We supply end-of-arm parts to builders of take-out robots for injection moulding machines, who fit them into their own tool frames. They want a very small single-acting parallel air gripper for picking light mouldings and sprues where our present parts don't fit.

1. Air closes two jaws. They open by themselves when the air is vented, so one hose and one valve are enough. Dropping the part when air fails is acceptable.
2. The total stroke is 5 mm, and both jaws move equally about a fixed centre.
3. Supply is filtered air at 0.3 to 0.6 MPa. At 0.4 MPa each jaw grips with at least 6 N at its finger screws, anywhere in the stroke.
4. It carries 50 g, held by fingers that reach 15 mm beyond those screws, on a robot that accelerates at 10 m/s².
5. It fits within 50 x 20 x 30 mm (length, width, height), including the hose connection but not the fingers, and weighs at most 40 g.
6. Existing fingers fix to each jaw with two M3 screws, 8 mm apart, that point along the jaw's travel.
7. It mounts by its base with M3 screws and 2 mm dowels. The bracket will be drilled to suit.
8. The hose is 4 mm outside and 2.5 mm inside.
9. Our optional magnetic cylinder switch, a 4 mm round stick, must fit inside the gripper's outline and be easy to add later.
10. It works at 5 to 50 °C among some plastic dust, for 2 million cycles.
11. We expect to sell 3,000 a year. Made, assembled and tested, each should cost no more than 45 euros.

**Design reasoning**

**What 6 N a jaw asks of a small cylinder**

Width is the tight limit. The cylinder and the switch have to lie side by side in 20 mm, so I start with a 7 mm bore. At 0.4 MPa it gives 38.5 mm² × 0.4 = 15.4 N. A return spring takes 2.5 N when closed and the seal about 1.6 N, which leaves 11.4 N.

Coupled straight to the jaws, that is 5.7 N each before any friction in the guides: too little. There are two ways out:

- **A larger bore.** About 8.5 mm would do it with some margin. With the same wall to the switch groove, the body would grow to 20 mm wide and use up all the room.
- **A lever that multiplies the force.** It costs a rocker and two pins, but it stands in length that the body has anyway.

I take the rocker and keep the body at 28 x 18.5 x 19 mm.

**Cylinder below, jaws above**

The cylinder lies lengthwise, its axis 5 mm above the base. The jaws run in an open channel over it. Air enters at one end and pushes the piston away from the port. Its tail swings the rocker's 5.5 mm arm, and the 3 mm arm closes the far jaw.

The gain is 5.5 / 3 = 1.83 at half stroke, where it is least, and 1.64 with friction at the rocker's pins and head. Lever and bushes take nearly another quarter. Each jaw then grips with 11.4 × 1.64 × 0.77 / 2 = 7.2 N. At 0.6 MPa the piston gives 18.6 N and each jaw 11.7 N.

The rocker swings 24.6° either way, so the piston needs 2 × 5.5 × tan 24.6° = 5.0 mm of travel.

**Making the second jaw follow**

A pinion between two racks would keep the jaws equal, but it needs teeth on 6,000 jaws a year and a cut gear. A flat lever with two forks does the same over 2.5 mm of travel. It is laser-cut from 1.5 mm hardened strip and turns on a pivot in the channel's floor. A pin under each jaw's leg runs in a fork 4 mm from the pivot. The cost aim decides for the lever.

**Small contacts, hard parts**

Bending is slight in rocker and lever; contact pressure settles their materials. At the closed end the rocker's gain rises to 2.44, so at 0.6 MPa its head pushes with 18.6 × 2.44 = 45 N before friction. On a 2 mm wide head of 1.5 mm radius, against aluminium, that makes √(45 × 59,000 / (π × 2 × 1.5)) = 530 MPa. Jaws of 7075 begin to yield in such a contact near 900 MPa.

The steel contacts run higher: about 800 MPa between jaw pin and fork. Rocker and lever are therefore hardened spring steel, and the jaw pins are hardened bearing steel.

**Guiding jaws that carry long fingers**

Two 3 mm rods of hardened 420 stainless run from plate to plate. Each jaw has a block 6 mm thick and a leg that reaches 11 mm past the gripping face, beside the other jaw's leg. Two bushes sit in the leg's ends, 13.8 mm apart between centres, and one sits in the block on the other rod.

Fingertips are 21 mm above the rods, and the lever drives the port jaw 4.5 mm below the rods. With friction left out, a jaw grips with at most 45 / 2 = 23 N, at the ends of the stroke and 0.6 MPa. That loads each leg bush with 23 × 25.5 / 13.8 = 43 N. The same moment on a rod gives at most 23 × 25.5 / 2.6 = 226 MPa, which hardened steel carries easily.

The bushes are bought, with a PTFE lining. The wall beside them is only 0.74 mm, so their seats are reamed 4.52 mm. That halves the nominal interference to 0.02 mm.

Both jaws are one part, milled from 7075 and hard anodised. The leg's length also sets the closed stop: its tip meets the other block at a gap of 11 mm. Open, at 16 mm, the jaws' backs lie on the end plates.

**Piston, seal and return**

The piston is turned from acetal, which doesn't score anodised aluminium. The slanted rocker pushes it sideways with up to 18.6 × tan 24.6° = 8.5 N. A 5.43 mm shank takes that in its own guide beyond the cylinder, where the seal never runs. The lip seal's track crosses no hole.

The return spring lies round the shank. It pushes with 1.9 N when open, about three times the estimated friction. A 1.2 mm vent lets its room breathe into the lever's recess.

**A body that starts as a profile**

The channel and the switch groove run the whole length, so the body is cut from an extruded 6061 profile. With the keys on its ends a body is 29.4 mm long, so a year takes 3,000 × 29.4 mm = 88 m before saw cuts. Bore, recess, slot and threads are machined, and the body is anodised.

The switch groove is 4.3 mm round with a 3.5 mm mouth. It leaves 1.35 mm of wall to the bore and 0.85 mm to the plug's seat. The groove's play lets the switch move up to 0.3 mm outward. With its side 9 mm from the bore's axis, as at the rear, the body would let it stand out by that much, so body and end plates reach 9.5 mm on the groove's side. The other 0.2 mm is for the profile's tolerances. Both end plates are notched, so the switch slides in from either end. A 3 x 4 mm magnet in the piston faces it.

The two M3 base threads are 10 mm apart and both lie on the side away from the groove, which one on the other side would break into. Two 2 mm dowel holes, 9 mm apart across the base, locate the bracket.

**End plates that place the rods**

The plates are 2 mm aluminium, laser-cut, reamed and nickel-plated. Steel would add about 5.6 g. M2 screws in clearance holes can't place the rods, so a 9 x 2 mm key on each end of the body enters a pocket in the plate. Cones on the rods trap them between the plates without further fasteners.

**Air in**

There is one hose and no cable. A nickel-plated brass barb screws into a turned plug, whose flange the port plate traps. At 0.6 MPa the plug pushes with 0.6 × 50 mm² = 30 N on four screws. O-rings seal plug and fitting. Seals, bushes, dowels, magnet and screws are bought.

**Assembly and service**

1. Press the lever's pivot into the body, bushes and pins into the jaws, and drive pin and magnet into the piston. Stretch the seal into its groove.
2. Put in spring and piston, then the plug and the port plate.
3. Hold the piston's slot upright with a blade through the open far end. Lower the rocker onto its drive pin and press in its pivot from the side.
4. Lay in the lever, then lower the far jaw and the port jaw.
5. Slide the rods through, fit the far plate, and screw in the fitting while a spanner holds the plug.
6. Test for leaks, stroke and grip, and stick the label over the rocker pin's hole.

A new piston seal means taking out the jaws, peeling off the label and punching out the rocker pin from the rear. I accept that for the small size.

**Check against the brief**

1. Air closes, spring opens, one hose: met. Return against friction is to be tested.
2. Stroke: met, 2.5 mm a jaw, linked by the lever.
3. Grip: 7.2 N worked out at a friction coefficient of 0.10. At 0.14 I estimate 5.8 N, which misses the 6 N asked. The bore must grow until that case passes too, and 1.4 mm of width is left for it. The grip is then to be tested. Grease and bush quality matter.
4. Payload: at 0.3 MPa I estimate 4.2 N a jaw at the fingertips. With a friction coefficient of 0.2 that holds 2 × 4.2 × 0.2 = 1.7 N; the part needs 0.05 × 19.8 = 1.0 N. To be tested with the grip.
5. Size: met, 44.6 x 18.6 x 25.5 mm with fitting and label. Mass: met, 33 to 34 g.
6. Fingers: met, two M3 threads 8 mm apart through each jaw.
7. Mounting: met, two M3 threads and two 2 mm dowel holes in the base. The threads are only 4 mm deep.
8. Hose: met, two barbs for 4 x 2.5 mm.
9. Switch: room met. It slides in from either end, and at the end of its play it reaches 7 + 2 + 0.3 = 9.3 mm from the bore's axis, inside the body's side at 9.5 mm. Its switching point is to be tested.
10. Temperature, dust and life: to be tested. The channel is open and has no wipers, which is the main risk to the bushes. If they wear out before 2 million cycles, the channel needs a cover, which isn't in the model yet.
11. Price: not costed. Parts, assembly and testing have to be priced at 3,000 a year against the 45 euros before release. The profile, the identical jaws, the flat lever and the bought bushes and dowels serve it.

One more weak spot: only 0.5 mm of metal lies under the lower plate screws' threads, so they must be tightened gently, to a torque still to be set on sample bodies.

design.py (build123d, millimetres) builds the pieces and their assembly, and ends with product, the parts list, where each made piece names the folder of its shop programs. Its other words: bodies: what moves as one, the first standing still; joins: how the copies of a body hold; joints: a tree, each at 0 in the pose drawn; stops: copies that meet at the end of a range; loops: pins that close a linkage; springs: their two ends; order: each copy with the way it comes from, and how far; show: about six seconds of the product at work; along: threaded on before the wire is fixed; yearly: how many are made in a year; spec: the ratings, loads, sizes and flows of such a product; drives: what moves each axis; tools: tool points with their payload.

FILE: design.py
"""Single-acting parallel air gripper: 7 mm bore, 5 mm stroke, drawn vented and open.

Air pushes a piston away from the port. Its tail swings the long arm of an upright rocker, whose short arm
closes the far jaw; a forked lever under the legs sends the port jaw the other way. A spring opens both.
x runs along the body toward the port, the switch groove is at -y, the base lies on z = 0.
"""

import math

from build123d import *


# Ratings
BORE_D = 7
STROKE = 2.5
RATED_MPA = 0.4
TOP_MPA = 0.6
GRIP_N = 6
FRICTION = 0.1  # of greased pins, bushes and the seal's lip, estimated
SEAL_FRICTION_N = 0.5
SEAL_BAND = 1.2  # of the lip, which the air presses on the bore, estimated

# Fits
SLIDE_PLAY = 0.03  # rods in their bushes and in the plates
PISTON_PLAY = 0.07  # piston and plug in their bores, before anodising
PIN_D = 2  # holes of the jaw pins and the rocker pin, reamed H7
REAM_STOCK = 0.2  # on the diameter
PIN_PRESS = 0.02  # pivots and jaw pins over their holes: twice the H7 tolerance
PIN_PLAY = 0.04  # of lever and rocker on their pins
PIN_RUN_D = PIN_D + PIN_PRESS + PIN_PLAY
PIN_LEAD = 0.15  # lead-in of dowels and their holes
EDGE_BREAK = 0.15

# Body
BODY_L = 28
BODY_W = 18.5
FRONT_Y = -9.5  # the groove's side, 0.5 farther out than the rear: a switch at the end of its play stays 0.2 inside
BODY_Y = FRONT_Y + BODY_W / 2  # the middle of the width; the bore lies at y = 0
BODY_H = 19
CORNER = 0.5  # chamfer on the long edges, carried on through the plates
CHANNEL_W = 14
FLOOR_Z = 12.5
FLOOR_R = 0.5
BORE_Z = 5
BORE_LEAD = 0.3  # length of the 30 degree lead-ins that the seals pass
BORE_END_X = -4  # the cylinder's floor, on which the spring sits
REAM_SHORT = 0.5  # a reamer stops so far from a hole's floor
GUIDE_D = 5.5  # beyond the cylinder, for the piston's shank
PLUG_SEAT_D = 8
PLUG_SEAT_L = 2.1
GROOVE_D = 4.3  # C-slot for a round 4 mm cylinder switch
GROOVE_MOUTH = 3.5
GROOVE_Y = -7
RECESS_D = 11.2  # room for the lever
SLOT_L = 8  # room for the rocker
VENT_D = 1.2  # from the spring room up into the lever's recess
VENT_X = -3
MOUNT_D = 3  # M3 x 0.5 mounting holes in the base
MOUNT_DEPTH = 4
MOUNT_SINK_D = 3.3
MOUNT_PITCH = 10
MOUNT_Y = 6  # behind the bore, clear of the switch groove
LOCATE_PITCH = 9  # two 2 H7 holes across the base take the bracket's dowels
LOCATE_DEPTH = 2
KEY_L = 9  # a key on each end face locates and clocks the plate
KEY_W = 2
KEY_H = 0.7
KEY_LEAD = 0.2
KEY_PLAY = 0.04  # half of it is left after anodising and plating
KEY_SEAT_L = 0.9  # depth of its pocket in the plate
RUNOUT = 0.8  # drilled beyond a blind thread or seat
DRILL_POINT = 140
THREAD_PITCH = {2: 0.4, 3: 0.5}  # ISO coarse

# End plates and their screws
PLATE_T = 2
NOTCH_W = 4.5  # lets the switch slide into its groove
PORT_HOLE_D = 7
PORT_SINK_D = 7.2
FLANGE_SEAT_D = 8.1  # takes the plug's flange, on the inner face
FLANGE_SEAT_L = 0.4
SCREW_D = 2
SCREW_L = 5
SCREW_HEAD_D = 3
SCREW_RIM = 0.1  # height of the head above its cone
SCREW_HOLE_D = 2.2
SCREW_SINK_D = 3.8
SCREW_TAP_DEPTH = 4.5
CROSS_L = 2.1
CROSS_W = 0.45
CROSS_ROOT = 1  # across the floor of the recess
CROSS_DEPTH = 0.9
UPPER_SCREWS = (6.5, 10.5)  # half pitch, height
LOWER_SCREWS = (5, 1.5)
SCREW_HEAD_H = SCREW_RIM + (SCREW_HEAD_D - SCREW_D) / 2
SCREW_SPOTS = [(side * y, z) for y, z in (UPPER_SCREWS, LOWER_SCREWS) for side in (-1, 1)]
KEY_Z = UPPER_SCREWS[1]

# Guide rods and bushes
ROD_D = 3
ROD_Y = 3.5
ROD_Z = 16.5
ROD_END_D = 2.5
ROD_L = 31.6
ROD_END_CHAMFER = 0.2
ROD_BODY_L = 28.5  # over its two cones; 0.2 of end play lets the plates seat on the body
ROD_CONE = 20  # degrees: it lifts the jaws and leads the rod into the bushes
ROD_SINK_D = 3.1  # countersink on both sides of the plate
ROD_WAY_D = 3.3  # through the jaw, behind the bushes
BUSH_D = 4.5  # wrapped bush, ISO 3547
BUSH_OVERSIZE = 0.04  # as sold, 0.025 to 0.055
BUSH_EASE = 0.02  # its seat over H7, which halves the hoop stress in the jaw's thin wall; its bore follows
BUSH_L = 3
BUSH_SEAT_L = 3.1  # down to a shoulder, so that no stop strikes the bush
BUSH_STEP_D = 4  # inside that shoulder
BUSH_LEAD = 0.2  # lead-in of its seat
BUSH_TAPER_L = 0.5  # its own lead-in, at 20 degrees
BUSH_JOINT = 0.14
BUSH_SEAT_D = BUSH_D + BUSH_EASE
BUSH_BORE_D = ROD_D + BUSH_EASE
ROD_RUN_D = BUSH_BORE_D - SLIDE_PLAY  # 3 f7
ROD_JOURNAL_D = ROD_END_D - SLIDE_PLAY
ROD_CONE_L = (ROD_RUN_D - ROD_JOURNAL_D) / 2 / math.tan(math.radians(ROD_CONE))

# Jaws
JAW_GAP = 16  # open
JAW_T = 6
JAW_W = 13
JAW_TOP_Z = 25.5
JAW_LIFT = 0.3  # over the channel's floor
JAW_CHAMFER = 0.5
LEG_L = JAW_GAP - 2 * STROKE  # its tip is the closed stop
LEG_TOP_Z = 20
LEG_GAP = 0.5
LEG_CHAMFER = 0.3
LEG_ROOT_R = 0.2
FINGER_D = 3  # M3 x 0.5, right through
FINGER_PITCH = 8
FINGER_Z = 22.5
FINGER_SINK_D = 3.5
JAW_UNDER_Z = FLOOR_Z + JAW_LIFT
BUSH_SEATS = [(-LEG_L, -1, -1), (JAW_T, -1, 1), (0, 1, -1)]  # leg's tip, leg's heel and block: the mouth's x, its rod, the way it faces

# Reversing lever and its pins
LEVER_ARM = 4  # from the pivot to each jaw pin's line of travel
LEVER_D = 10.4  # over the prongs
LEVER_W = 4.6
LEVER_T = 1.5
FORK_ROOT = 3.7  # from the pivot to the centre of a fork's round end
PIVOT_D = 2.5  # its hole, reamed H7
PIVOT_L = 3.5
PIVOT_SEAT = 2.1  # down to a step that keeps the pivot out of the bore
JAW_PIN_D = 2.6  # its nose, whose shoulder stops on the leg's underside
JAW_PIN_NOSE = 1.6
JAW_PIN_SHANK = 2  # pressed into the leg
JAW_PIN_LEAD = 0.25  # leads the nose into its fork
JAW_PIN_SINK_D = 2.2
FORK_W = JAW_PIN_D + PIN_PLAY
PIVOT_RUN_D = PIVOT_D + PIN_PRESS + PIN_PLAY
RECESS_Z = FLOOR_Z - LEVER_T
JAW_PIN_X = STROKE / 2  # the lever stands square at half stroke
LEVER_SWING = math.degrees(math.atan(JAW_PIN_X / LEVER_ARM))

# Rocker: it stands on the centre plane under the far jaw's block, upright at half stroke
ROCKER_LONG = 5.5  # from its pivot down to the piston's axis
ROCKER_SHORT = 3  # from its pivot up to the centre of its head
ROCKER_T = 2
ROCKER_SIDE_PLAY = 0.2  # in the body's slot and in the piston's clevis
ROCKER_HUB_D = 3.6
ROCKER_HEAD_D = 3
ROCKER_TOP_R = 4  # the head is cropped about the pivot
ROCKER_WAIST_R = 0.8
ROCKER_FOOT_L = 6.8  # from the pivot to the tips of the fork
ROCKER_FOOT_W = 3.2
ROCKER_FORK_ROOT = 5.4  # from the pivot to the centre of the fork's round end
ROCKER_FORK_LEAD = 0.25
ROCKER_PIN_L = 8
ROCKER_PIN_WAY_D = 2.3  # it goes in from the side, under the label
ROCKER_PIN_SINK_D = 2.7
KNOCK_OUT_D = 1.5  # behind it, for a punch
SOCKET_X = 2.5  # from the gripping face to the middle of the head's socket
SOCKET_W = 3.1
SOCKET_DEPTH = 1.85
SOCKET_R = 0.5
DRIVE_PIN_D = 1.5  # ISO 8734, across the clevis
DRIVE_PIN_PRESS = 0.05  # over its hole in the acetal
DRIVE_PIN_L = 5  # shorter than the guide is wide, which keeps it in
SOCKET_L = ROCKER_HEAD_D + PIN_PLAY
SLOT_W = ROCKER_T + ROCKER_SIDE_PLAY
ROCKER_X = STROKE / 2 - JAW_GAP / 2 - SOCKET_X
ROCKER_Z = BORE_Z + ROCKER_LONG
ROCKER_SWING = math.degrees(math.asin(STROKE / 2 / ROCKER_SHORT))
PISTON_STROKE = 2 * ROCKER_LONG * math.tan(math.radians(ROCKER_SWING))  # 5.0, twice a jaw's
DRIVE_X = ROCKER_X + PISTON_STROKE / 2  # the drive pin, when open

# Bore plug
COLLAR_D = 6.8
COLLAR_OUT = 3.1  # beyond the plate
COLLAR_FLATS = 6  # a spanner holds the plug here while the fitting is tightened
PLUG_FLOAT = 0.1  # off the bore's step, so that the plate always seats on the body
ORING_ID = 6
ORING_CORD = 1  # of both O-rings
ORING_LAND = 0.45  # from the plug's inner face to the groove
ORING_GROOVE_D = 6.4  # squeezes the stretched cord by 18%
ORING_GROOVE_L = 1.3
PORT_D = 3  # M3 x 0.5 air port, tapped through
FACE_RING_ID = 2.8  # the O-ring under the fitting's hexagon
FACE_SEAT_D = 4.9
FACE_SEAT_L = 0.8  # squeezes it by 20% when the hexagon seats
PLUG_D = PLUG_SEAT_D - PISTON_PLAY
PLUG_X = BODY_L / 2 - PLUG_SEAT_L + PLUG_FLOAT  # its inner face
FLANGE_L = BODY_L / 2 + FLANGE_SEAT_L - PLUG_X
FITTING_X = BODY_L / 2 + PLATE_T + COLLAR_OUT
PLUG_L = FITTING_X - PLUG_X
ORING_Z = ORING_LAND + ORING_GROOVE_L / 2

# Piston, from the crown to the tail: acetal, which runs on anodising without scoring it
CROWN_D = 6.5  # lets the air into the seal's lips
CROWN_L = 0.8
SEAL_ID = 4.5
SEAL_L = 1.5
SEAL_LIP = 0.1  # of the free sliding lip over the bore; it is 0.3 thick and bends
SEAL_GRIP = 0.15  # of the inner lip on the piston; both squeeze the section by 17%
SEAL_GROOVE_L = 1.7
LAND_L = 2  # behind the seal
SHANK_L = 15.8  # it takes the rocker's side load in its own guide, away from the seal's track
PISTON_CHAMFER = 0.3
CLEVIS_L = 5.5
CLEVIS_PIN_Z = 1.9  # from the tail to the drive pin
MAGNET_D = 3
MAGNET_L = 4
MAGNET_SEAT_D = 2.92  # in the shank, where its swell touches nothing
MAGNET_WAY_D = 3.1  # through crown and land
MAGNET_STEP_D = 2.5  # inside the shoulder that it stops on
PISTON_D = BORE_D - PISTON_PLAY
SHANK_D = GUIDE_D - PISTON_PLAY
SEAL_Z = SHANK_L + LAND_L
PISTON_L = SEAL_Z + SEAL_GROOVE_L + CROWN_L
MAGNET_DEPTH = PISTON_L - SHANK_L + MAGNET_L
PISTON_X = DRIVE_X - CLEVIS_PIN_Z  # its tail, when open; the crown then stands 0.3 off the plug

# Return spring, round the shank
SPRING_D = 6.6
SPRING_WIRE = 0.4
SPRING_COILS = 8
SPRING_FREE = 27
SHEAR_MODULUS = 70000
SPRING_L = PISTON_X + SHANK_L - BORE_END_X
SPRING_RATE = SHEAR_MODULUS * SPRING_WIRE**4 / (8 * (SPRING_D - SPRING_WIRE) ** 3 * SPRING_COILS)
SPRING_CLOSED_N = SPRING_RATE * (SPRING_FREE - SPRING_L + PISTON_STROKE)  # 2.5 N; 1.9 N when open, three times the friction

# Barbed fitting for 4 x 2.5 mm hose; it is tightened to 0.15 N m
HEX_AF = 7
HEX_L = 2.5
HEX_CORNER_D = 7.9
STUD_L = 5.5  # 1.5 diameters of thread, for the aluminium plug
STUD_RELIEF_D = 2.3
STUD_RELIEF_L = 1
STUD_CHAMFER = 0.35
STEM_D = 2.8
STEM_L = 2.2
BARBS = 2
BARB_D = 3.3
BARB_TIP_D = 2.7
BARB_L = 2.4
BARB_LAND = 0.6
BARB_NECK = 0.5  # between two barbs
AIRWAY_D = 1.2
STUD_BORE_D = 1.4  # the air way through stud and hexagon
NOZZLE_L = HEX_L + STEM_L + BARBS * BARB_L

LABEL_L = 24.5
LABEL_H = 8.5
LABEL_R = 2
LABEL_T = 0.1
LABEL_Z = 12.75

ON_BASE = (Align.CENTER, Align.MIN)
STANDING = (Align.CENTER, Align.CENTER, Align.MIN)


def tap_drill(d):
    return d - THREAD_PITCH[d]


def turned(outline):
    """The half section [(radius, z), ...] of a round piece, ready to revolve about Z."""
    with BuildSketch(Plane.XZ) as half:
        with BuildLine():
            Polyline(*outline, close=True)
        make_face()
    return half.sketch


def blind_hole(d, depth, drill_d, runout=RUNOUT):
    """A tapped or reamed hole that runs down from z = 0, with its run-out and the drill's point."""
    core, drilled = drill_d / 2, depth + runout
    point = core / math.tan(math.radians(DRILL_POINT / 2))
    with BuildPart() as hole:
        revolve(turned([(0, 0), (d / 2, 0), (d / 2, -depth), (core, -depth), (core, -drilled), (0, -drilled - point)]), Axis.Z)
    return hole.part


def body_section():
    """The extruded section, across and up, without the bore."""
    with BuildSketch() as section:
        with Locations((BODY_Y, 0)):
            Rectangle(BODY_W, BODY_H, align=ON_BASE)
        chamfer(section.vertices(), CORNER)
        with Locations((0, FLOOR_Z)):
            RectangleRounded(CHANNEL_W, BODY_H, FLOOR_R, align=ON_BASE, mode=Mode.SUBTRACT)
        with Locations((GROOVE_Y, BORE_Z)):
            Circle(GROOVE_D / 2, mode=Mode.SUBTRACT)
            Rectangle(GROOVE_D, GROOVE_MOUTH, align=(Align.MAX, Align.CENTER), mode=Mode.SUBTRACT)
    return section.sketch


def make_body():
    """Origin on the base, under the bore's axis and midway along."""
    end, flare = BODY_L / 2, BORE_LEAD * math.tan(math.radians(30))
    guide, drilled, bore, seat = GUIDE_D / 2, (BORE_D - REAM_STOCK) / 2, BORE_D / 2, PLUG_SEAT_D / 2
    reamed, step = BORE_END_X + REAM_SHORT, end - PLUG_SEAT_L
    section = Plane.YZ * body_section()
    screw_hole = blind_hole(SCREW_D, SCREW_TAP_DEPTH, tap_drill(SCREW_D))
    mount_hole = blind_hole(MOUNT_D, MOUNT_DEPTH, tap_drill(MOUNT_D))
    locating_hole = blind_hole(PIN_D, LOCATE_DEPTH, PIN_D - REAM_STOCK, REAM_SHORT)
    with BuildPart() as body:
        extrude(section, amount=end, both=True)
        chamfer(body.faces().filter_by(Axis.X).edges(), EDGE_BREAK)
        with BuildSketch(Plane.YZ):  # keys for the plates
            with Locations((0, KEY_Z)):
                SlotOverall(KEY_L, KEY_W)
        extrude(amount=end + KEY_H, both=True)
        ends = body.faces().filter_by(Axis.X).sort_by(Axis.X)
        chamfer(ends[0].edges() + ends[-1].edges(), KEY_LEAD)
        with BuildSketch(Plane.XY.offset(BORE_Z)):  # shank's guide, spring's seat, cylinder and plug's seat
            with BuildLine():
                Polyline((-end, 0), (-end, guide + EDGE_BREAK), (EDGE_BREAK - end, guide), (BORE_END_X - EDGE_BREAK, guide), (BORE_END_X, guide + EDGE_BREAK),
                         (BORE_END_X, drilled), (reamed, drilled), (reamed, bore), (step - BORE_LEAD, bore), (step, bore + flare),
                         (step, seat), (end - BORE_LEAD, seat), (end, seat + flare), (end, 0), close=True)
            make_face()
        revolve(axis=Axis((0, 0, BORE_Z), (1, 0, 0)), mode=Mode.SUBTRACT)
        with BuildSketch(Plane.XY.offset(FLOOR_Z)):  # lever recess
            Circle(RECESS_D / 2)
        extrude(amount=-LEVER_T, mode=Mode.SUBTRACT)
        with BuildSketch(Plane.XY.offset(FLOOR_Z)):  # rocker's slot, down into the guide
            with Locations((ROCKER_X, 0)):
                SlotOverall(SLOT_L, SLOT_W)
        extrude(amount=BORE_Z - FLOOR_Z, mode=Mode.SUBTRACT)
        with Locations((0, 0, RECESS_Z)):  # lever's pivot
            CounterSinkHole(PIVOT_D / 2, PIVOT_D / 2 + PIN_LEAD, PIVOT_SEAT, 90)
            Hole((PIVOT_D - REAM_STOCK) / 2, RECESS_Z - BORE_Z)
        with Locations(Plane((ROCKER_X, FRONT_Y, ROCKER_Z), z_dir=(0, -1, 0))):  # rocker pin, pressed to a step
            CounterSinkHole(ROCKER_PIN_WAY_D / 2, ROCKER_PIN_SINK_D / 2, -FRONT_Y - ROCKER_PIN_L / 2, 90)
            Hole(PIN_D / 2, -FRONT_Y + ROCKER_PIN_L / 2)
            Hole(KNOCK_OUT_D / 2, BODY_W)
        with Locations((VENT_X, 0, RECESS_Z)):
            Hole(VENT_D / 2, RECESS_Z - BORE_Z)
        for way in (1, -1):  # plate screws
            with Locations(*[Plane((way * end, y, z), z_dir=(way, 0, 0)) for y, z in SCREW_SPOTS]):
                add(screw_hole, mode=Mode.SUBTRACT)
        with Locations(*[Plane((way * MOUNT_PITCH / 2, MOUNT_Y, 0), z_dir=(0, 0, -1)) for way in (1, -1)]):
            add(mount_hole, mode=Mode.SUBTRACT)
            CounterSinkHole(MOUNT_D / 2, MOUNT_SINK_D / 2, MOUNT_DEPTH / 2, 90)
        with Locations(*[Plane((0, side * LOCATE_PITCH / 2, 0), z_dir=(0, 0, -1)) for side in (1, -1)]):
            add(locating_hole, mode=Mode.SUBTRACT)
            CounterSinkHole(PIN_D / 2, PIN_D / 2 + PIN_LEAD, LOCATE_DEPTH / 2, 90)
    return body.part


def plate_outline(hand):
    """An end plate seen from outside. hand is 1 with the switch notch on the left, -1 with it on the right."""
    with BuildSketch() as outline:
        with Locations((hand * BODY_Y, 0)):
            Rectangle(BODY_W, BODY_H, align=ON_BASE)
        chamfer(outline.vertices(), CORNER)
        with Locations((hand * (GROOVE_Y - NOTCH_W / 2), BORE_Z)):
            SlotCenterToCenter(NOTCH_W, NOTCH_W, mode=Mode.SUBTRACT)
    return outline.sketch


def end_plate(hand, port):
    """Lies on its inner face; origin on the lower edge, under the bore's axis. The plug passes the port plate."""
    outline = plate_outline(hand)
    with BuildPart() as plate:
        extrude(outline, amount=PLATE_T, dir=(0, 0, 1))
        chamfer(plate.faces().sort_by(Axis.Z)[-1].edges(), EDGE_BREAK)
        with Locations(*[(side * ROD_Y, ROD_Z, PLATE_T) for side in (-1, 1)]):
            CounterSinkHole(ROD_END_D / 2, ROD_SINK_D / 2, counter_sink_angle=90)
        with Locations(*[(y, z, PLATE_T) for y, z in SCREW_SPOTS]):
            CounterSinkHole(SCREW_HOLE_D / 2, SCREW_SINK_D / 2, counter_sink_angle=90)
        with Locations(*[Plane((side * ROD_Y, ROD_Z, 0), z_dir=(0, 0, -1)) for side in (-1, 1)]):
            CounterSinkHole(ROD_END_D / 2, ROD_SINK_D / 2, PLATE_T / 2, 90)
        with BuildSketch():  # pocket for the body's key
            with Locations((0, KEY_Z)):
                SlotOverall(KEY_L + KEY_PLAY, KEY_W + KEY_PLAY)
        extrude(amount=KEY_SEAT_L, mode=Mode.SUBTRACT)
        if port:
            with Locations((0, BORE_Z, PLATE_T)):
                CounterSinkHole(PORT_HOLE_D / 2, PORT_SINK_D / 2, counter_sink_angle=90)
            with Locations(Plane((0, BORE_Z, 0), z_dir=(0, 0, -1))):
                Hole(FLANGE_SEAT_D / 2, FLANGE_SEAT_L)
    return plate.part


def make_port_plate():
    return end_plate(1, port=True)


def make_far_plate():
    return end_plate(-1, port=False)


def jaw_outlines():
    """Corners of the block's and of the leg's section, across and up from the rods' level."""
    half, inner = JAW_W / 2, -LEG_GAP / 2
    under, top, leg_top = JAW_UNDER_Z - ROD_Z, JAW_TOP_Z - ROD_Z, LEG_TOP_Z - ROD_Z
    block = [(-half, under), (half, under), (half, top - JAW_CHAMFER), (half - JAW_CHAMFER, top), (-half + JAW_CHAMFER, top), (-half, top - JAW_CHAMFER)]
    leg = [(-half, under), (inner, under), (inner, leg_top - EDGE_BREAK), (inner - EDGE_BREAK, leg_top), (-half + LEG_CHAMFER, leg_top), (-half, leg_top - LEG_CHAMFER)]
    return block, leg


def rocker_socket():
    """The room for the rocker's head, from its chamfered mouth at z = 0 upward."""
    with BuildPart() as socket:
        Box(SOCKET_L, SOCKET_W, SOCKET_DEPTH, align=STANDING)
        fillet(socket.edges().filter_by(lambda edge: edge.center().Z > 0), SOCKET_R)
        with BuildSketch():
            RectangleRounded(SOCKET_L + 2 * PIN_LEAD, SOCKET_W + 2 * PIN_LEAD, SOCKET_R + PIN_LEAD)
        with BuildSketch(Plane.XY.offset(PIN_LEAD)):
            RectangleRounded(SOCKET_L, SOCKET_W, SOCKET_R)
        loft()
    return socket.part


def make_jaw():
    """Origin on the gripping face, midway between the rods; the leg points to -x."""
    block, leg = jaw_outlines()
    under, fingers = JAW_UNDER_Z - ROD_Z, FINGER_Z - ROD_Z
    socket = rocker_socket()
    with BuildPart() as jaw:
        with BuildSketch(Plane.YZ):
            Polygon(*block, align=None)
        extrude(amount=JAW_T)
        with BuildSketch(Plane.YZ):
            Polygon(*leg, align=None)
        extrude(amount=-LEG_L)
        ends = jaw.faces().filter_by(Axis.X).sort_by(Axis.X)
        chamfer(ends[0].edges() + ends[-1].edges(), EDGE_BREAK)
        gripping = jaw.edges().filter_by_position(Axis.X, 0, 0)
        chamfer(gripping.filter_by(lambda edge: edge.center().Z > fingers or edge.center().Y > ROD_Y), EDGE_BREAK)
        roots = jaw.edges().filter_by_position(Axis.X, 0, 0).filter_by(Axis.Y)
        fillet(roots.filter_by(lambda edge: 0 < edge.center().Z < fingers), LEG_ROOT_R)
        for way, face, leg_face in ((1, JAW_T, JAW_T), (-1, 0, -LEG_L)):  # both mouths of each hole are countersunk
            with Locations(*[Plane((face, side * FINGER_PITCH / 2, fingers), z_dir=(way, 0, 0)) for side in (-1, 1)]):
                CounterSinkHole(FINGER_D / 2, FINGER_SINK_D / 2, JAW_T, 90)
            with Locations(Plane((face, ROD_Y, 0), z_dir=(way, 0, 0)), Plane((leg_face, -ROD_Y, 0), z_dir=(way, 0, 0))):
                CounterSinkHole(ROD_WAY_D / 2, ROD_WAY_D / 2 + BUSH_LEAD, JAW_T + LEG_L, 90)
        with Locations(*[Plane((x, side * ROD_Y, 0), z_dir=(way, 0, 0)) for x, side, way in BUSH_SEATS]):
            CounterSinkHole(BUSH_SEAT_D / 2, BUSH_SEAT_D / 2 + BUSH_LEAD, BUSH_SEAT_L, 90)
            Hole(BUSH_STEP_D / 2, BUSH_SEAT_L + REAM_SHORT)
        with Locations(Plane((JAW_PIN_X - JAW_GAP / 2, -LEVER_ARM, under), z_dir=(0, 0, -1))):
            CounterSinkHole(PIN_D / 2, JAW_PIN_SINK_D / 2, -under, 90)
        with Locations((SOCKET_X, 0, under)):  # used in the far jaw only
            add(socket, mode=Mode.SUBTRACT)
    return jaw.part


def rod_outline():
    """(radius, z) along half a rod, from its middle over the cone to the journal's end."""
    run, journal, cone = ROD_RUN_D / 2, ROD_JOURNAL_D / 2, ROD_BODY_L / 2
    return [(run, cone - ROD_CONE_L), (journal, cone), (journal, ROD_L / 2)]


def make_guide_rod():
    """Along z, about its middle; the cones lie between the plates."""
    end = [*rod_outline(), (0, ROD_L / 2)]
    with BuildPart() as rod:
        revolve(turned([*[(r, -z) for r, z in reversed(end)], *end]), Axis.Z)
        chamfer(rod.faces().filter_by(Axis.Z).edges(), ROD_END_CHAMFER)
    return rod.part


def make_lever():
    """Lies on z = 0, about its pivot, with the forks along x."""
    with BuildPart() as lever:
        with BuildSketch():
            Circle(LEVER_D / 2)
            Rectangle(2 * LEVER_D, LEVER_W, mode=Mode.INTERSECT)
            with PolarLocations(FORK_ROOT + LEVER_ARM / 2, 2):
                SlotCenterToCenter(LEVER_ARM, FORK_W, mode=Mode.SUBTRACT)
            Circle(PIVOT_RUN_D / 2, mode=Mode.SUBTRACT)
        extrude(amount=LEVER_T)
    return lever.part


def rocker_outline():
    """About its pivot, with the head toward +y and the fork toward -y."""
    with BuildSketch() as outline:
        with Locations((0, ROCKER_SHORT)):
            Circle(ROCKER_HEAD_D / 2)
        Circle(ROCKER_TOP_R, mode=Mode.INTERSECT)
        Circle(ROCKER_HUB_D / 2)
        Rectangle(ROCKER_FOOT_W, ROCKER_FOOT_L, align=(Align.CENTER, Align.MAX))
        fillet(outline.vertices().filter_by(lambda corner: 0 < abs(corner.Y) < ROCKER_SHORT and abs(corner.X) > 0.1), ROCKER_WAIST_R)
        with Locations((0, -ROCKER_FORK_ROOT - ROCKER_LONG / 2)):
            SlotCenterToCenter(ROCKER_LONG, DRIVE_PIN_D + PIN_PLAY, rotation=90, mode=Mode.SUBTRACT)
        chamfer(outline.vertices().group_by(Axis.Y)[0], ROCKER_FORK_LEAD)
    return outline.sketch


def make_rocker():
    """Lies on z = 0."""
    outline = rocker_outline()
    with BuildPart() as rocker:
        extrude(outline, amount=ROCKER_T, dir=(0, 0, 1))
        with Locations((0, 0, ROCKER_T)):  # the pin comes from this side
            CounterSinkHole(PIN_RUN_D / 2, PIN_RUN_D / 2 + PIN_LEAD, ROCKER_T, 90)
    return rocker.part


def make_piston():
    """Along z, from the tail at 0 to the crown; the drive pin lies along x."""
    with BuildPart() as piston:
        Cylinder(SHANK_D / 2, SHANK_L, align=STANDING)
        chamfer(piston.faces().sort_by(Axis.Z)[0].edges(), PISTON_CHAMFER)
        with Locations((0, 0, SHANK_L)):
            Cylinder(PISTON_D / 2, LAND_L, align=STANDING)
        chamfer(piston.edges().filter_by_position(Axis.Z, SHANK_L, SHANK_L).sort_by(SortBy.RADIUS)[-1], EDGE_BREAK)
        with Locations((0, 0, SEAL_Z)):
            Cylinder(SEAL_ID / 2, SEAL_GROOVE_L, align=STANDING)
        with Locations((0, 0, SEAL_Z + SEAL_GROOVE_L)):
            Cylinder(CROWN_D / 2, CROWN_L, align=STANDING)
        chamfer(piston.faces().sort_by(Axis.Z)[-1].edges(), EDGE_BREAK)
        with Locations((0, 0, PISTON_L)):  # magnet's seat
            CounterSinkHole(MAGNET_WAY_D / 2, MAGNET_WAY_D / 2 + EDGE_BREAK, PISTON_L - SHANK_L, 90)
            Hole(MAGNET_SEAT_D / 2, MAGNET_DEPTH)
            Hole(MAGNET_STEP_D / 2, MAGNET_DEPTH + REAM_SHORT)
        Box(SLOT_W, BORE_D, CLEVIS_L, align=STANDING, mode=Mode.SUBTRACT)
        with Locations(Plane((0, 0, CLEVIS_PIN_Z), z_dir=(1, 0, 0))):
            Hole((DRIVE_PIN_D - DRIVE_PIN_PRESS) / 2)
    return piston.part


def make_plug():
    """Along z, from the face toward the piston at 0 to the fitting's seat."""
    with BuildPart() as plug:
        Cylinder(PLUG_D / 2, FLANGE_L, align=STANDING)
        Cylinder(COLLAR_D / 2, PLUG_L, align=STANDING)
        ends = plug.faces().filter_by(Axis.Z).sort_by(Axis.Z)
        chamfer(ends[0].edges() + ends[-1].edges(), EDGE_BREAK)
        with BuildSketch(Plane.XY.offset(ORING_Z)):  # O-ring groove
            Circle(PLUG_SEAT_D)
            Circle(ORING_GROOVE_D / 2, mode=Mode.SUBTRACT)
        extrude(amount=ORING_GROOVE_L / 2, both=True, mode=Mode.SUBTRACT)
        with BuildSketch(Plane.XY.offset(PLUG_L)):  # spanner flats
            Circle(COLLAR_D)
            Rectangle(3 * COLLAR_D, COLLAR_FLATS, mode=Mode.SUBTRACT)
        extrude(amount=-COLLAR_OUT, mode=Mode.SUBTRACT)
        with Locations((0, 0, PLUG_L)):
            CounterBoreHole(PORT_D / 2, FACE_SEAT_D / 2, FACE_SEAT_L)
    return plug.part


def nozzle_outline():
    """(radius, z) of the fitting's stem and barbs, from the hexagon to the tip."""
    points = [(STEM_D / 2, HEX_L), (STEM_D / 2, HEX_L + STEM_L)]
    for k in range(BARBS):
        foot = HEX_L + STEM_L + k * BARB_L
        neck = [(BARB_TIP_D / 2, foot + BARB_L - BARB_NECK)] if k < BARBS - 1 else []
        points += [(BARB_D / 2, foot), (BARB_D / 2, foot + BARB_LAND), *neck, (BARB_TIP_D / 2, foot + BARB_L)]
    return points


def make_fitting():
    """Along z; the hexagon's sealing face is at 0 and the M3 stud points down."""
    stud = [(PORT_D / 2 - STUD_CHAMFER, -STUD_L), (PORT_D / 2, -STUD_L + STUD_CHAMFER), (PORT_D / 2, -STUD_RELIEF_L), (STUD_RELIEF_D / 2, -STUD_RELIEF_L), (STUD_RELIEF_D / 2, 0)]
    airway = [(AIRWAY_D / 2, NOZZLE_L), (AIRWAY_D / 2, HEX_L), (STUD_BORE_D / 2, HEX_L), (STUD_BORE_D / 2, -STUD_L)]
    half = turned([*stud, (HEX_CORNER_D / 2, 0), (HEX_CORNER_D / 2, HEX_L), *nozzle_outline(), *airway])
    with BuildPart() as fitting:
        revolve(half, Axis.Z)
        with BuildSketch():
            RegularPolygon(HEX_AF / 2, 6, major_radius=False)
        extrude(amount=NOZZLE_L, both=True, mode=Mode.INTERSECT)
    return fitting.part


def make_spring():
    """The room that the coils take, as fitted."""
    with BuildPart() as spring:
        with BuildSketch():
            Circle(SPRING_D / 2)
            Circle(SPRING_D / 2 - SPRING_WIRE, mode=Mode.SUBTRACT)
        extrude(amount=SPRING_L)
    return spring.part


def make_label():
    with BuildPart() as label:
        with BuildSketch():
            RectangleRounded(LABEL_L, LABEL_H, LABEL_R)
        extrude(amount=LABEL_T)
    return label.part


def make_screw():
    """Countersunk small-head screw, JCIS 10-70, PH0 cross; origin in the top of the head."""
    shank, head = SCREW_D / 2, SCREW_HEAD_D / 2
    core = tap_drill(SCREW_D) / 2
    half = turned([(0, 0), (head, 0), (head, -SCREW_RIM), (shank, -SCREW_HEAD_H), (shank, shank - core - SCREW_L), (core, -SCREW_L), (0, -SCREW_L)])
    with BuildPart() as screw:
        revolve(half, Axis.Z)
        for across in (Plane.XZ, Plane.YZ):
            with BuildSketch(across):
                Polygon((-CROSS_L / 2, 0), (-CROSS_ROOT / 2, -CROSS_DEPTH), (CROSS_ROOT / 2, -CROSS_DEPTH), (CROSS_L / 2, 0), align=None)
            extrude(amount=CROSS_W / 2, both=True, mode=Mode.SUBTRACT)
    return screw.part


def make_bush():
    """Steel-backed, PTFE-lined; stands on z = 0 with its joint at -y. Its outside is drawn as sold, its bore as pressed in."""
    with BuildPart() as bush:
        Cylinder((BUSH_D + BUSH_OVERSIZE) / 2, BUSH_L, align=STANDING)
        chamfer(bush.edges().filter_by(GeomType.CIRCLE), BUSH_TAPER_L, BUSH_TAPER_L * math.tan(math.radians(20)), reference=bush.faces().filter_by(GeomType.CYLINDER)[0])
        with Locations((0, 0, BUSH_L), Plane((0, 0, 0), z_dir=(0, 0, -1))):
            CounterSinkHole(BUSH_BORE_D / 2, BUSH_BORE_D / 2 + EDGE_BREAK, BUSH_L, 90)
        with Locations((0, -BUSH_D / 2, 0)):
            Box(BUSH_JOINT, BUSH_D, BUSH_L, align=STANDING, mode=Mode.SUBTRACT)
    return bush.part


def dowel(d, length):
    with BuildPart() as pin:
        Cylinder(d / 2, length, align=STANDING)
        chamfer(pin.edges().filter_by(GeomType.CIRCLE), PIN_LEAD)
    return pin.part


def make_jaw_pin():
    """The shoulder lies at z = 0, with the shank above it and the nose below."""
    with BuildPart() as pin:
        Cylinder((PIN_D + PIN_PRESS) / 2, JAW_PIN_SHANK, align=STANDING)
        Cylinder(JAW_PIN_D / 2, JAW_PIN_NOSE, align=(Align.CENTER, Align.CENTER, Align.MAX))
        chamfer(pin.faces().sort_by(Axis.Z)[-1].edges(), PIN_LEAD)
        chamfer(pin.faces().sort_by(Axis.Z)[0].edges(), JAW_PIN_LEAD)
    return pin.part


def make_pivot_pin():
    return dowel(PIVOT_D + PIN_PRESS, PIVOT_L)


def make_rocker_pin():
    return dowel(PIN_D + PIN_PRESS, ROCKER_PIN_L)


def make_drive_pin():
    return dowel(DRIVE_PIN_D, DRIVE_PIN_L)


def make_piston_seal():
    """U-cup with its lips free: the heel lies on z = 0 and the lips open to +z, toward the air."""
    inner, wall = SEAL_ID / 2, (BORE_D - SEAL_ID) / 2
    lip, grip = SEAL_LIP / wall, SEAL_GRIP / wall
    section = [(0.35, 0.4), (0.15, 1), (0, 1), (-grip, 0.85), (0.05, 0.4), (0.05, 0),  # parts of wall and length
               (0.9, 0), (0.9, 0.4), (1 + lip, 0.85), (1, 1), (0.85, 1), (0.65, 0.4)]
    half = turned([(inner + across * wall, along * SEAL_L) for across, along in section])
    with BuildPart() as seal:
        revolve(half, Axis.Z)
    return seal.part


def o_ring(bore):
    with BuildPart() as ring:
        Torus((bore + ORING_CORD) / 2, ORING_CORD / 2)
    return ring.part


def make_plug_o_ring():
    return o_ring(ORING_ID)


def make_fitting_o_ring():
    return o_ring(FACE_RING_ID)


def make_magnet():
    with BuildPart() as magnet:
        Cylinder(MAGNET_D / 2, MAGNET_L, align=STANDING)
        chamfer(magnet.edges().filter_by(GeomType.CIRCLE), EDGE_BREAK)
    return magnet.part


def lengthwise(x, y=0, z=BORE_Z, way=1):
    """Lays a piece's z along +x (or -x), with its y up."""
    return Location(Plane((x, y, z), x_dir=(0, way, 0), z_dir=(way, 0, 0)))


def thread(d, start, end, male=False):
    return {"male": male, "d": d, "pitch": THREAD_PITCH[d], "from": start, "to": end}


if __name__ == "__main__":
    jaw, rod, bush, screw, jaw_pin = make_jaw(), make_guide_rod(), make_bush(), make_screw(), make_jaw_pin()
    jaw_places = [Rot(0, 0, turn) * Pos(JAW_GAP / 2, 0, ROD_Z) for turn in (0, 180)]
    # each bush's joint faces the channel's wall, away from the load
    bush_places = [lengthwise(x - way * BUSH_SEAT_L, side * ROD_Y, 0, way) * Rot(0, 0, way * side * 90) for x, side, way in BUSH_SEATS]
    jaw_pin_place = Pos(JAW_PIN_X - JAW_GAP / 2, -LEVER_ARM, JAW_UNDER_Z - ROD_Z)
    screw_x = BODY_L / 2 + PLATE_T - (SCREW_SINK_D - SCREW_HEAD_D) / 2 + SCREW_RIM
    assembly = Compound(children=[
        Location((0, 0, 0)) * make_body(),  # Body-1
        lengthwise(BODY_L / 2, z=0) * make_port_plate(),  # Port plate-1
        lengthwise(-BODY_L / 2, z=0, way=-1) * make_far_plate(),  # Far plate-1
        *[lengthwise(way * screw_x, y, z, way) * screw for way in (1, -1) for y, z in SCREW_SPOTS],  # Screw
        *[lengthwise(0, side * ROD_Y, ROD_Z) * rod for side in (-1, 1)],  # Guide rod
        *[place * jaw for place in jaw_places],  # Jaw
        *[place * seat * bush for place in jaw_places for seat in bush_places],  # Bush
        *[place * jaw_pin_place * jaw_pin for place in jaw_places],  # Jaw pin
        Location((0, 0, RECESS_Z - PIVOT_SEAT)) * make_pivot_pin(),  # Pivot pin-1
        Location((0, 0, RECESS_Z), (0, 0, 90 + LEVER_SWING)) * make_lever(),  # Lever-1
        Location((ROCKER_X, ROCKER_T / 2, ROCKER_Z), (90, 0, ROCKER_SWING)) * make_rocker(),  # Rocker-1
        Location((ROCKER_X, ROCKER_PIN_L / 2, ROCKER_Z), (90, 0, 0)) * make_rocker_pin(),  # Rocker pin-1
        lengthwise(PISTON_X) * make_piston(),  # Piston-1
        lengthwise(PISTON_X + SEAL_Z) * make_piston_seal(),  # Piston seal-1
        lengthwise(PISTON_X + SHANK_L - MAGNET_L) * make_magnet(),  # Magnet-1
        Location((DRIVE_X, DRIVE_PIN_L / 2, BORE_Z), (90, 0, 0)) * make_drive_pin(),  # Drive pin-1
        lengthwise(BORE_END_X) * make_spring(),  # Return spring-1
        lengthwise(PLUG_X) * make_plug(),  # Bore plug-1
        lengthwise(PLUG_X + ORING_Z) * make_plug_o_ring(),  # Plug O-ring-1
        lengthwise(FITTING_X - FACE_SEAT_L / 2) * make_fitting_o_ring(),  # Fitting O-ring-1
        lengthwise(FITTING_X) * make_fitting(),  # Barbed fitting-1
        Location((0, FRONT_Y, LABEL_Z), (90, 0, 0)) * make_label(),  # Label-1
    ])

PISTON_AREA = math.pi * BORE_D**2 / 4
# After spring and seal the drive pin gives 11.4 N at the rated pressure and 18.6 N at the top one.
RATED_N, PEAK_N = [round((PISTON_AREA - FRICTION * math.pi * BORE_D * SEAL_BAND) * mpa - SPRING_CLOSED_N - SEAL_FRICTION_N, 1) for mpa in (RATED_MPA, TOP_MPA)]
# The rocker's gain is least at half stroke: 1.83, and 1.64 with the friction of its pins and head.
ROCKER_GAIN = (ROCKER_LONG - FRICTION * (DRIVE_PIN_D + PIN_D) / 2) / (ROCKER_SHORT + FRICTION * (ROCKER_HEAD_D + PIN_D) / 2)
# Two jaws share that, and lever and bushes take nearly a quarter: at the rated pressure each grips with 7.2 N at its finger holes,
# and with 6.1 N on fingers that reach 15 mm beyond them.
GUIDE_EFFICIENCY = 0.77
PEAK_GRIP_N = round(PEAK_N * ROCKER_GAIN * GUIDE_EFFICIENCY / 2, 1)
ROCKER_WAY = [-math.sin(math.radians(ROCKER_SWING)), 0, math.cos(math.radians(ROCKER_SWING))]
FORK_WAY = [math.sin(math.radians(LEVER_SWING)), -math.cos(math.radians(LEVER_SWING)), 0]
LEVER_Z = RECESS_Z + LEVER_T / 2
PORT_END, FAR_END, REAR, FRONT, ABOVE, BELOW = [1, 0, 0], [-1, 0, 0], [0, 1, 0], [0, -1, 0], [0, 0, 1], [0, 0, -1]

# Supply: filtered air at 0.3 to 0.6 MPa from the robot's 3/2 valve, by 4 mm hose to the barb, then through
# fitting and plug to the piston's crown. The spring room breathes through a vent in the lever's recess.
# There is no electric part: the groove and the piston's magnet serve a switch that is sold apart.
product = {
    "name": "Single-acting parallel air gripper, 5 mm stroke",
    "yearly": 3000,
    "pieces": {
        "Body": {"folder": "body", "material": "aluminium 6061-T6", "finish": "#dde2e8 anodised aluminium",
                 "threads": [thread(MOUNT_D, [way * MOUNT_PITCH / 2, MOUNT_Y, 0], [way * MOUNT_PITCH / 2, MOUNT_Y, MOUNT_DEPTH]) for way in (1, -1)]},
        "Port plate": {"folder": "port_plate", "material": "aluminium 6061-T6", "finish": "brushed nickel"},
        "Far plate": {"folder": "far_plate", "material": "aluminium 6061-T6", "finish": "brushed nickel"},
        "Jaw": {"folder": "jaw", "material": "aluminium 7075-T6", "finish": "#85825a hard anodised aluminium",
                "threads": [thread(FINGER_D, [0, side * FINGER_PITCH / 2, FINGER_Z - ROD_Z], [JAW_T, side * FINGER_PITCH / 2, FINGER_Z - ROD_Z]) for side in (-1, 1)]},
        "Guide rod": {"folder": "guide_rod", "material": "stainless steel 420", "finish": "ground steel"},
        "Lever": {"folder": "lever", "material": "spring steel", "finish": "blackened steel"},
        "Rocker": {"folder": "rocker", "material": "spring steel", "finish": "blackened steel"},
        "Jaw pin": {"folder": "jaw_pin", "material": "bearing steel 100Cr6", "finish": "ground steel"},
        "Piston": {"folder": "piston", "material": "acetal (POM)", "finish": "white plastic"},
        "Bore plug": {"folder": "bore_plug", "material": "aluminium 6061-T6", "finish": "anodised aluminium",
                      "threads": [thread(PORT_D, [0, 0, PLUG_L - FACE_SEAT_L], [0, 0, 0])]},
        "Barbed fitting": {"folder": "barbed_fitting", "material": "brass C360", "finish": "nickel",
                           "threads": [thread(PORT_D, [0, 0, -STUD_RELIEF_L], [0, 0, -STUD_L], male=True)]},
        "Return spring": {"folder": "return_spring", "material": "stainless steel 304", "finish": "stainless steel"},
        "Label": {"folder": "label", "material": "PET", "finish": "#d8dedc plastic"},
        "Screw": {"bought": "countersunk cross-recess screw M2 x 5, small head 3, JCIS 10-70, with locking patch", "material": "stainless steel 304", "finish": "stainless steel", "grams": 0.13,
                  "threads": [thread(SCREW_D, [0, 0, -SCREW_HEAD_H], [0, 0, -SCREW_L], male=True)]},
        "Bush": {"bought": "wrapped composite bush 3 x 4.5 x 3", "material": "mild steel strip with sintered bronze and PTFE lining", "finish": "tin-plated steel", "grams": 0.2},
        # Both pivots are a pin maker's order sizes, to 0.005 mm.
        "Rocker pin": {"bought": "hardened dowel pin 2.02 x 8, steel, ground to order", "material": "hardened steel, 60 HRC", "finish": "ground steel", "grams": 0.2},
        "Pivot pin": {"bought": "hardened dowel pin 2.52 x 3.5, steel, ground to order", "material": "hardened steel, 60 HRC", "finish": "ground steel", "grams": 0.14},
        "Drive pin": {"bought": "hardened dowel pin 1.5 m6 x 5, steel, ISO 8734", "material": "hardened steel, 60 HRC", "finish": "ground steel", "grams": 0.07},
        "Piston seal": {"bought": "pneumatic piston lip seal 4.5 x 7 x 1.5, NBR u-cup, 10 bar", "material": "rubber NBR", "finish": "black rubber", "grams": 0.03},
        "Plug O-ring": {"bought": "ORING 6x1", "material": "rubber NBR", "finish": "black rubber"},
        "Fitting O-ring": {"bought": "ORING 2.8x1", "material": "rubber NBR", "finish": "black rubber"},
        "Magnet": {"bought": "MAGNET 3x4"},
    },
    "bodies": {
        "frame": ["Body-1"],  # in use it is bolted to a bracket by its two base holes; rods and plug float a little in it
        "piston": ["Piston-1", "Piston seal-1", "Magnet-1", "Drive pin-1"],
        "port jaw": ["Jaw-1", "Bush-1", "Bush-2", "Bush-3", "Jaw pin-1"],
        "rocker": ["Rocker-1"],
        "lever": ["Lever-1"],
        "far jaw": ["Jaw-2", "Bush-4", "Bush-5", "Bush-6", "Jaw pin-2"],
    },
    "joins": [
        ["Pivot pin-1", "Body-1", "press"],
        ["Rocker pin-1", "Body-1", "press"],
        ["Drive pin-1", "Piston-1", "press"],
        ["Magnet-1", "Piston-1", "press"],
        ["Label-1", "Body-1", "glue"],
        *[[f"Jaw pin-{j}", f"Jaw-{j}", "press"] for j in (1, 2)],
        *[[f"Bush-{3 * j - k}", f"Jaw-{j}", "press"] for j in (1, 2) for k in range(3)],  # a light press, with a film of retaining compound
    ],
    "joints": [
        {"name": "piston", "type": "slide", "on": "frame", "moves": "piston", "at": [DRIVE_X, 0, BORE_Z], "axis": FAR_END, "range": [0, PISTON_STROKE]},
        {"name": "rocker", "type": "hinge", "on": "frame", "moves": "rocker", "at": [ROCKER_X, 0, ROCKER_Z], "axis": REAR, "range": [0, 2 * ROCKER_SWING]},
        {"name": "port jaw", "type": "slide", "on": "frame", "moves": "port jaw", "at": [JAW_GAP / 2, -ROD_Y, ROD_Z], "axis": FAR_END, "range": [0, STROKE]},
        {"name": "lever", "type": "hinge", "on": "frame", "moves": "lever", "at": [0, 0, LEVER_Z], "axis": BELOW, "range": [0, 2 * LEVER_SWING]},
        {"name": "far jaw", "type": "slide", "on": "frame", "moves": "far jaw", "at": [-JAW_GAP / 2, ROD_Y, ROD_Z], "axis": PORT_END, "range": [0, STROKE]},
    ],
    "loops": [
        {"between": ["rocker", "piston"], "type": "slot", "at": [DRIVE_X, 0, BORE_Z], "axis": REAR, "along": ROCKER_WAY},
        {"between": ["far jaw", "rocker"], "type": "slot", "at": [ROCKER_X - STROKE / 2, 0, ROCKER_Z + ROCKER_SHORT * ROCKER_WAY[2]], "axis": REAR, "along": ABOVE},
        {"between": ["lever", "port jaw"], "type": "slot", "at": [JAW_PIN_X, -LEVER_ARM, LEVER_Z], "axis": ABOVE, "along": FORK_WAY},
        {"between": ["lever", "far jaw"], "type": "slot", "at": [-JAW_PIN_X, LEVER_ARM, LEVER_Z], "axis": ABOVE, "along": FORK_WAY},
    ],
    "stops": [
        {"joint": "piston", "at": 0, "between": ["Jaw-2", "Far plate-1"]},
        {"joint": "piston", "at": PISTON_STROKE, "between": ["Jaw-1", "Jaw-2"]},
    ],
    "springs": [{"copy": "Return spring-1", "from": ["frame", [BORE_END_X, 0, BORE_Z]], "to": ["piston", [BORE_END_X + SPRING_L, 0, BORE_Z]]}],
    "drives": [{"joint": "piston", "by": ["Body-1", "Piston-1"], "rated": RATED_N, "peak": PEAK_N, "speed": 100}],  # it closes only, and the supply's throttle sets the speed
    "tools": [{"on": "Jaw-1", "at": [JAW_GAP / 2, 0, FINGER_Z], "payload_kg": 0.05}],  # estimated; both jaws hold it, by the user's fingers
    "order": [
        {"put": ["Body-1"]},
        {"put": ["Pivot pin-1"], "from": ABOVE, "travel": 15},
        {"group": "piston", "steps": [
            {"put": ["Piston-1"]},
            {"put": ["Drive pin-1"], "from": FRONT, "travel": 8},  # a blade in the clevis backs it
            {"put": ["Magnet-1"], "from": PORT_END, "travel": 12},
            {"put": ["Piston seal-1"], "from": PORT_END, "travel": 6},
        ]},
        {"put": ["Return spring-1"], "from": PORT_END, "travel": 30},
        {"put": ["@piston"], "from": PORT_END, "travel": 30},
        {"group": "plug", "steps": [
            {"put": ["Bore plug-1"]},
            {"put": ["Plug O-ring-1"], "from": FAR_END, "travel": 5},
        ]},
        {"put": ["@plug"], "from": PORT_END, "travel": 10},
        {"put": ["Port plate-1"], "from": PORT_END, "travel": 12},
        {"put": [f"Screw-{n}" for n in (1, 2, 3, 4)], "from": PORT_END, "travel": 12},
        # The spring now holds the piston on the plug, and the blade clocks its clevis through the open far end.
        {"put": ["Rocker-1"], "from": ROCKER_WAY, "travel": 20},
        {"put": ["Rocker pin-1"], "from": FRONT, "travel": 16},
        {"put": ["Lever-1"], "from": ABOVE, "travel": 15},
        # The far jaw goes first, with the lever in view; it then holds the lever for the port jaw.
        *[step for j, name, tip, heel in ((2, "far jaw", PORT_END, FAR_END), (1, "port jaw", FAR_END, PORT_END)) for step in (
            {"group": name, "steps": [
                {"put": [f"Jaw-{j}"]},
                {"put": [f"Bush-{3 * j - 2}", f"Bush-{3 * j}"], "from": tip, "travel": 18},
                {"put": [f"Bush-{3 * j - 1}"], "from": heel, "travel": 6},
                {"put": [f"Jaw pin-{j}"], "from": BELOW, "travel": 6},
            ]},
            {"put": [f"@{name}"], "from": ABOVE, "travel": 20},
        )],
        {"put": ["Guide rod-1", "Guide rod-2"], "from": FAR_END, "travel": 35},
        {"put": ["Far plate-1"], "from": FAR_END, "travel": 12},
        {"put": [f"Screw-{n}" for n in (5, 6, 7, 8)], "from": FAR_END, "travel": 12},
        {"group": "fitting", "steps": [
            {"put": ["Barbed fitting-1"]},
            {"put": ["Fitting O-ring-1"], "from": FAR_END, "travel": 8},
        ]},
        {"put": ["@fitting"], "from": PORT_END, "travel": 10},
        {"put": ["Label-1"], "from": FRONT, "travel": 6},
    ],
    "show": [
        {"move": {"piston": PISTON_STROKE}, "seconds": 1.2},
        {"move": {"piston": PISTON_STROKE}, "seconds": 0.8},
        {"move": {"piston": 0}, "seconds": 1.2},
        {"move": {"piston": 0}, "seconds": 0.5},
        {"move": {"piston": PISTON_STROKE}, "seconds": 0.4},
        {"move": {"piston": PISTON_STROKE}, "seconds": 1},
        {"move": {"piston": 0}, "seconds": 0.4},
        {"move": {"piston": 0}, "seconds": 0.5},
    ],
    "spec": {
        "size": [45, BODY_W, JAW_TOP_Z],
        "grams": 33,
        "mates": [["Body-1", "M3"], ["Jaw-1", "M3"], ["Jaw-2", "M3"], ["Bore plug-1", "M3"]],
        "work": [{"drive": "piston", "by": "fluid", "out": jaw_name, "travel": STROKE, "newtons": newtons, "rated": RATED_N}
                 for jaw_name, newtons in (("port jaw", GRIP_N), ("far jaw", 2 * GRIP_N))],  # the far jaw carries its own grip and the lever's
        "loads": [{"in": "Body-1", "bar": 10 * TOP_MPA},
                  *[{"on": f"Jaw-{j}", "newtons": PEAK_GRIP_N, "way": [way, 0, 0], "at": [way * JAW_GAP / 2, 0, FINGER_Z]} for j, way in ((1, 1), (2, -1))]],
        "flows": [{"of": "air", "bar": 10 * TOP_MPA, "in": [FITTING_X + NOZZLE_L - 1, 0, BORE_Z], "out": [PLUG_X + 0.5, 0, BORE_Z], "bore": 1}],
    },
}
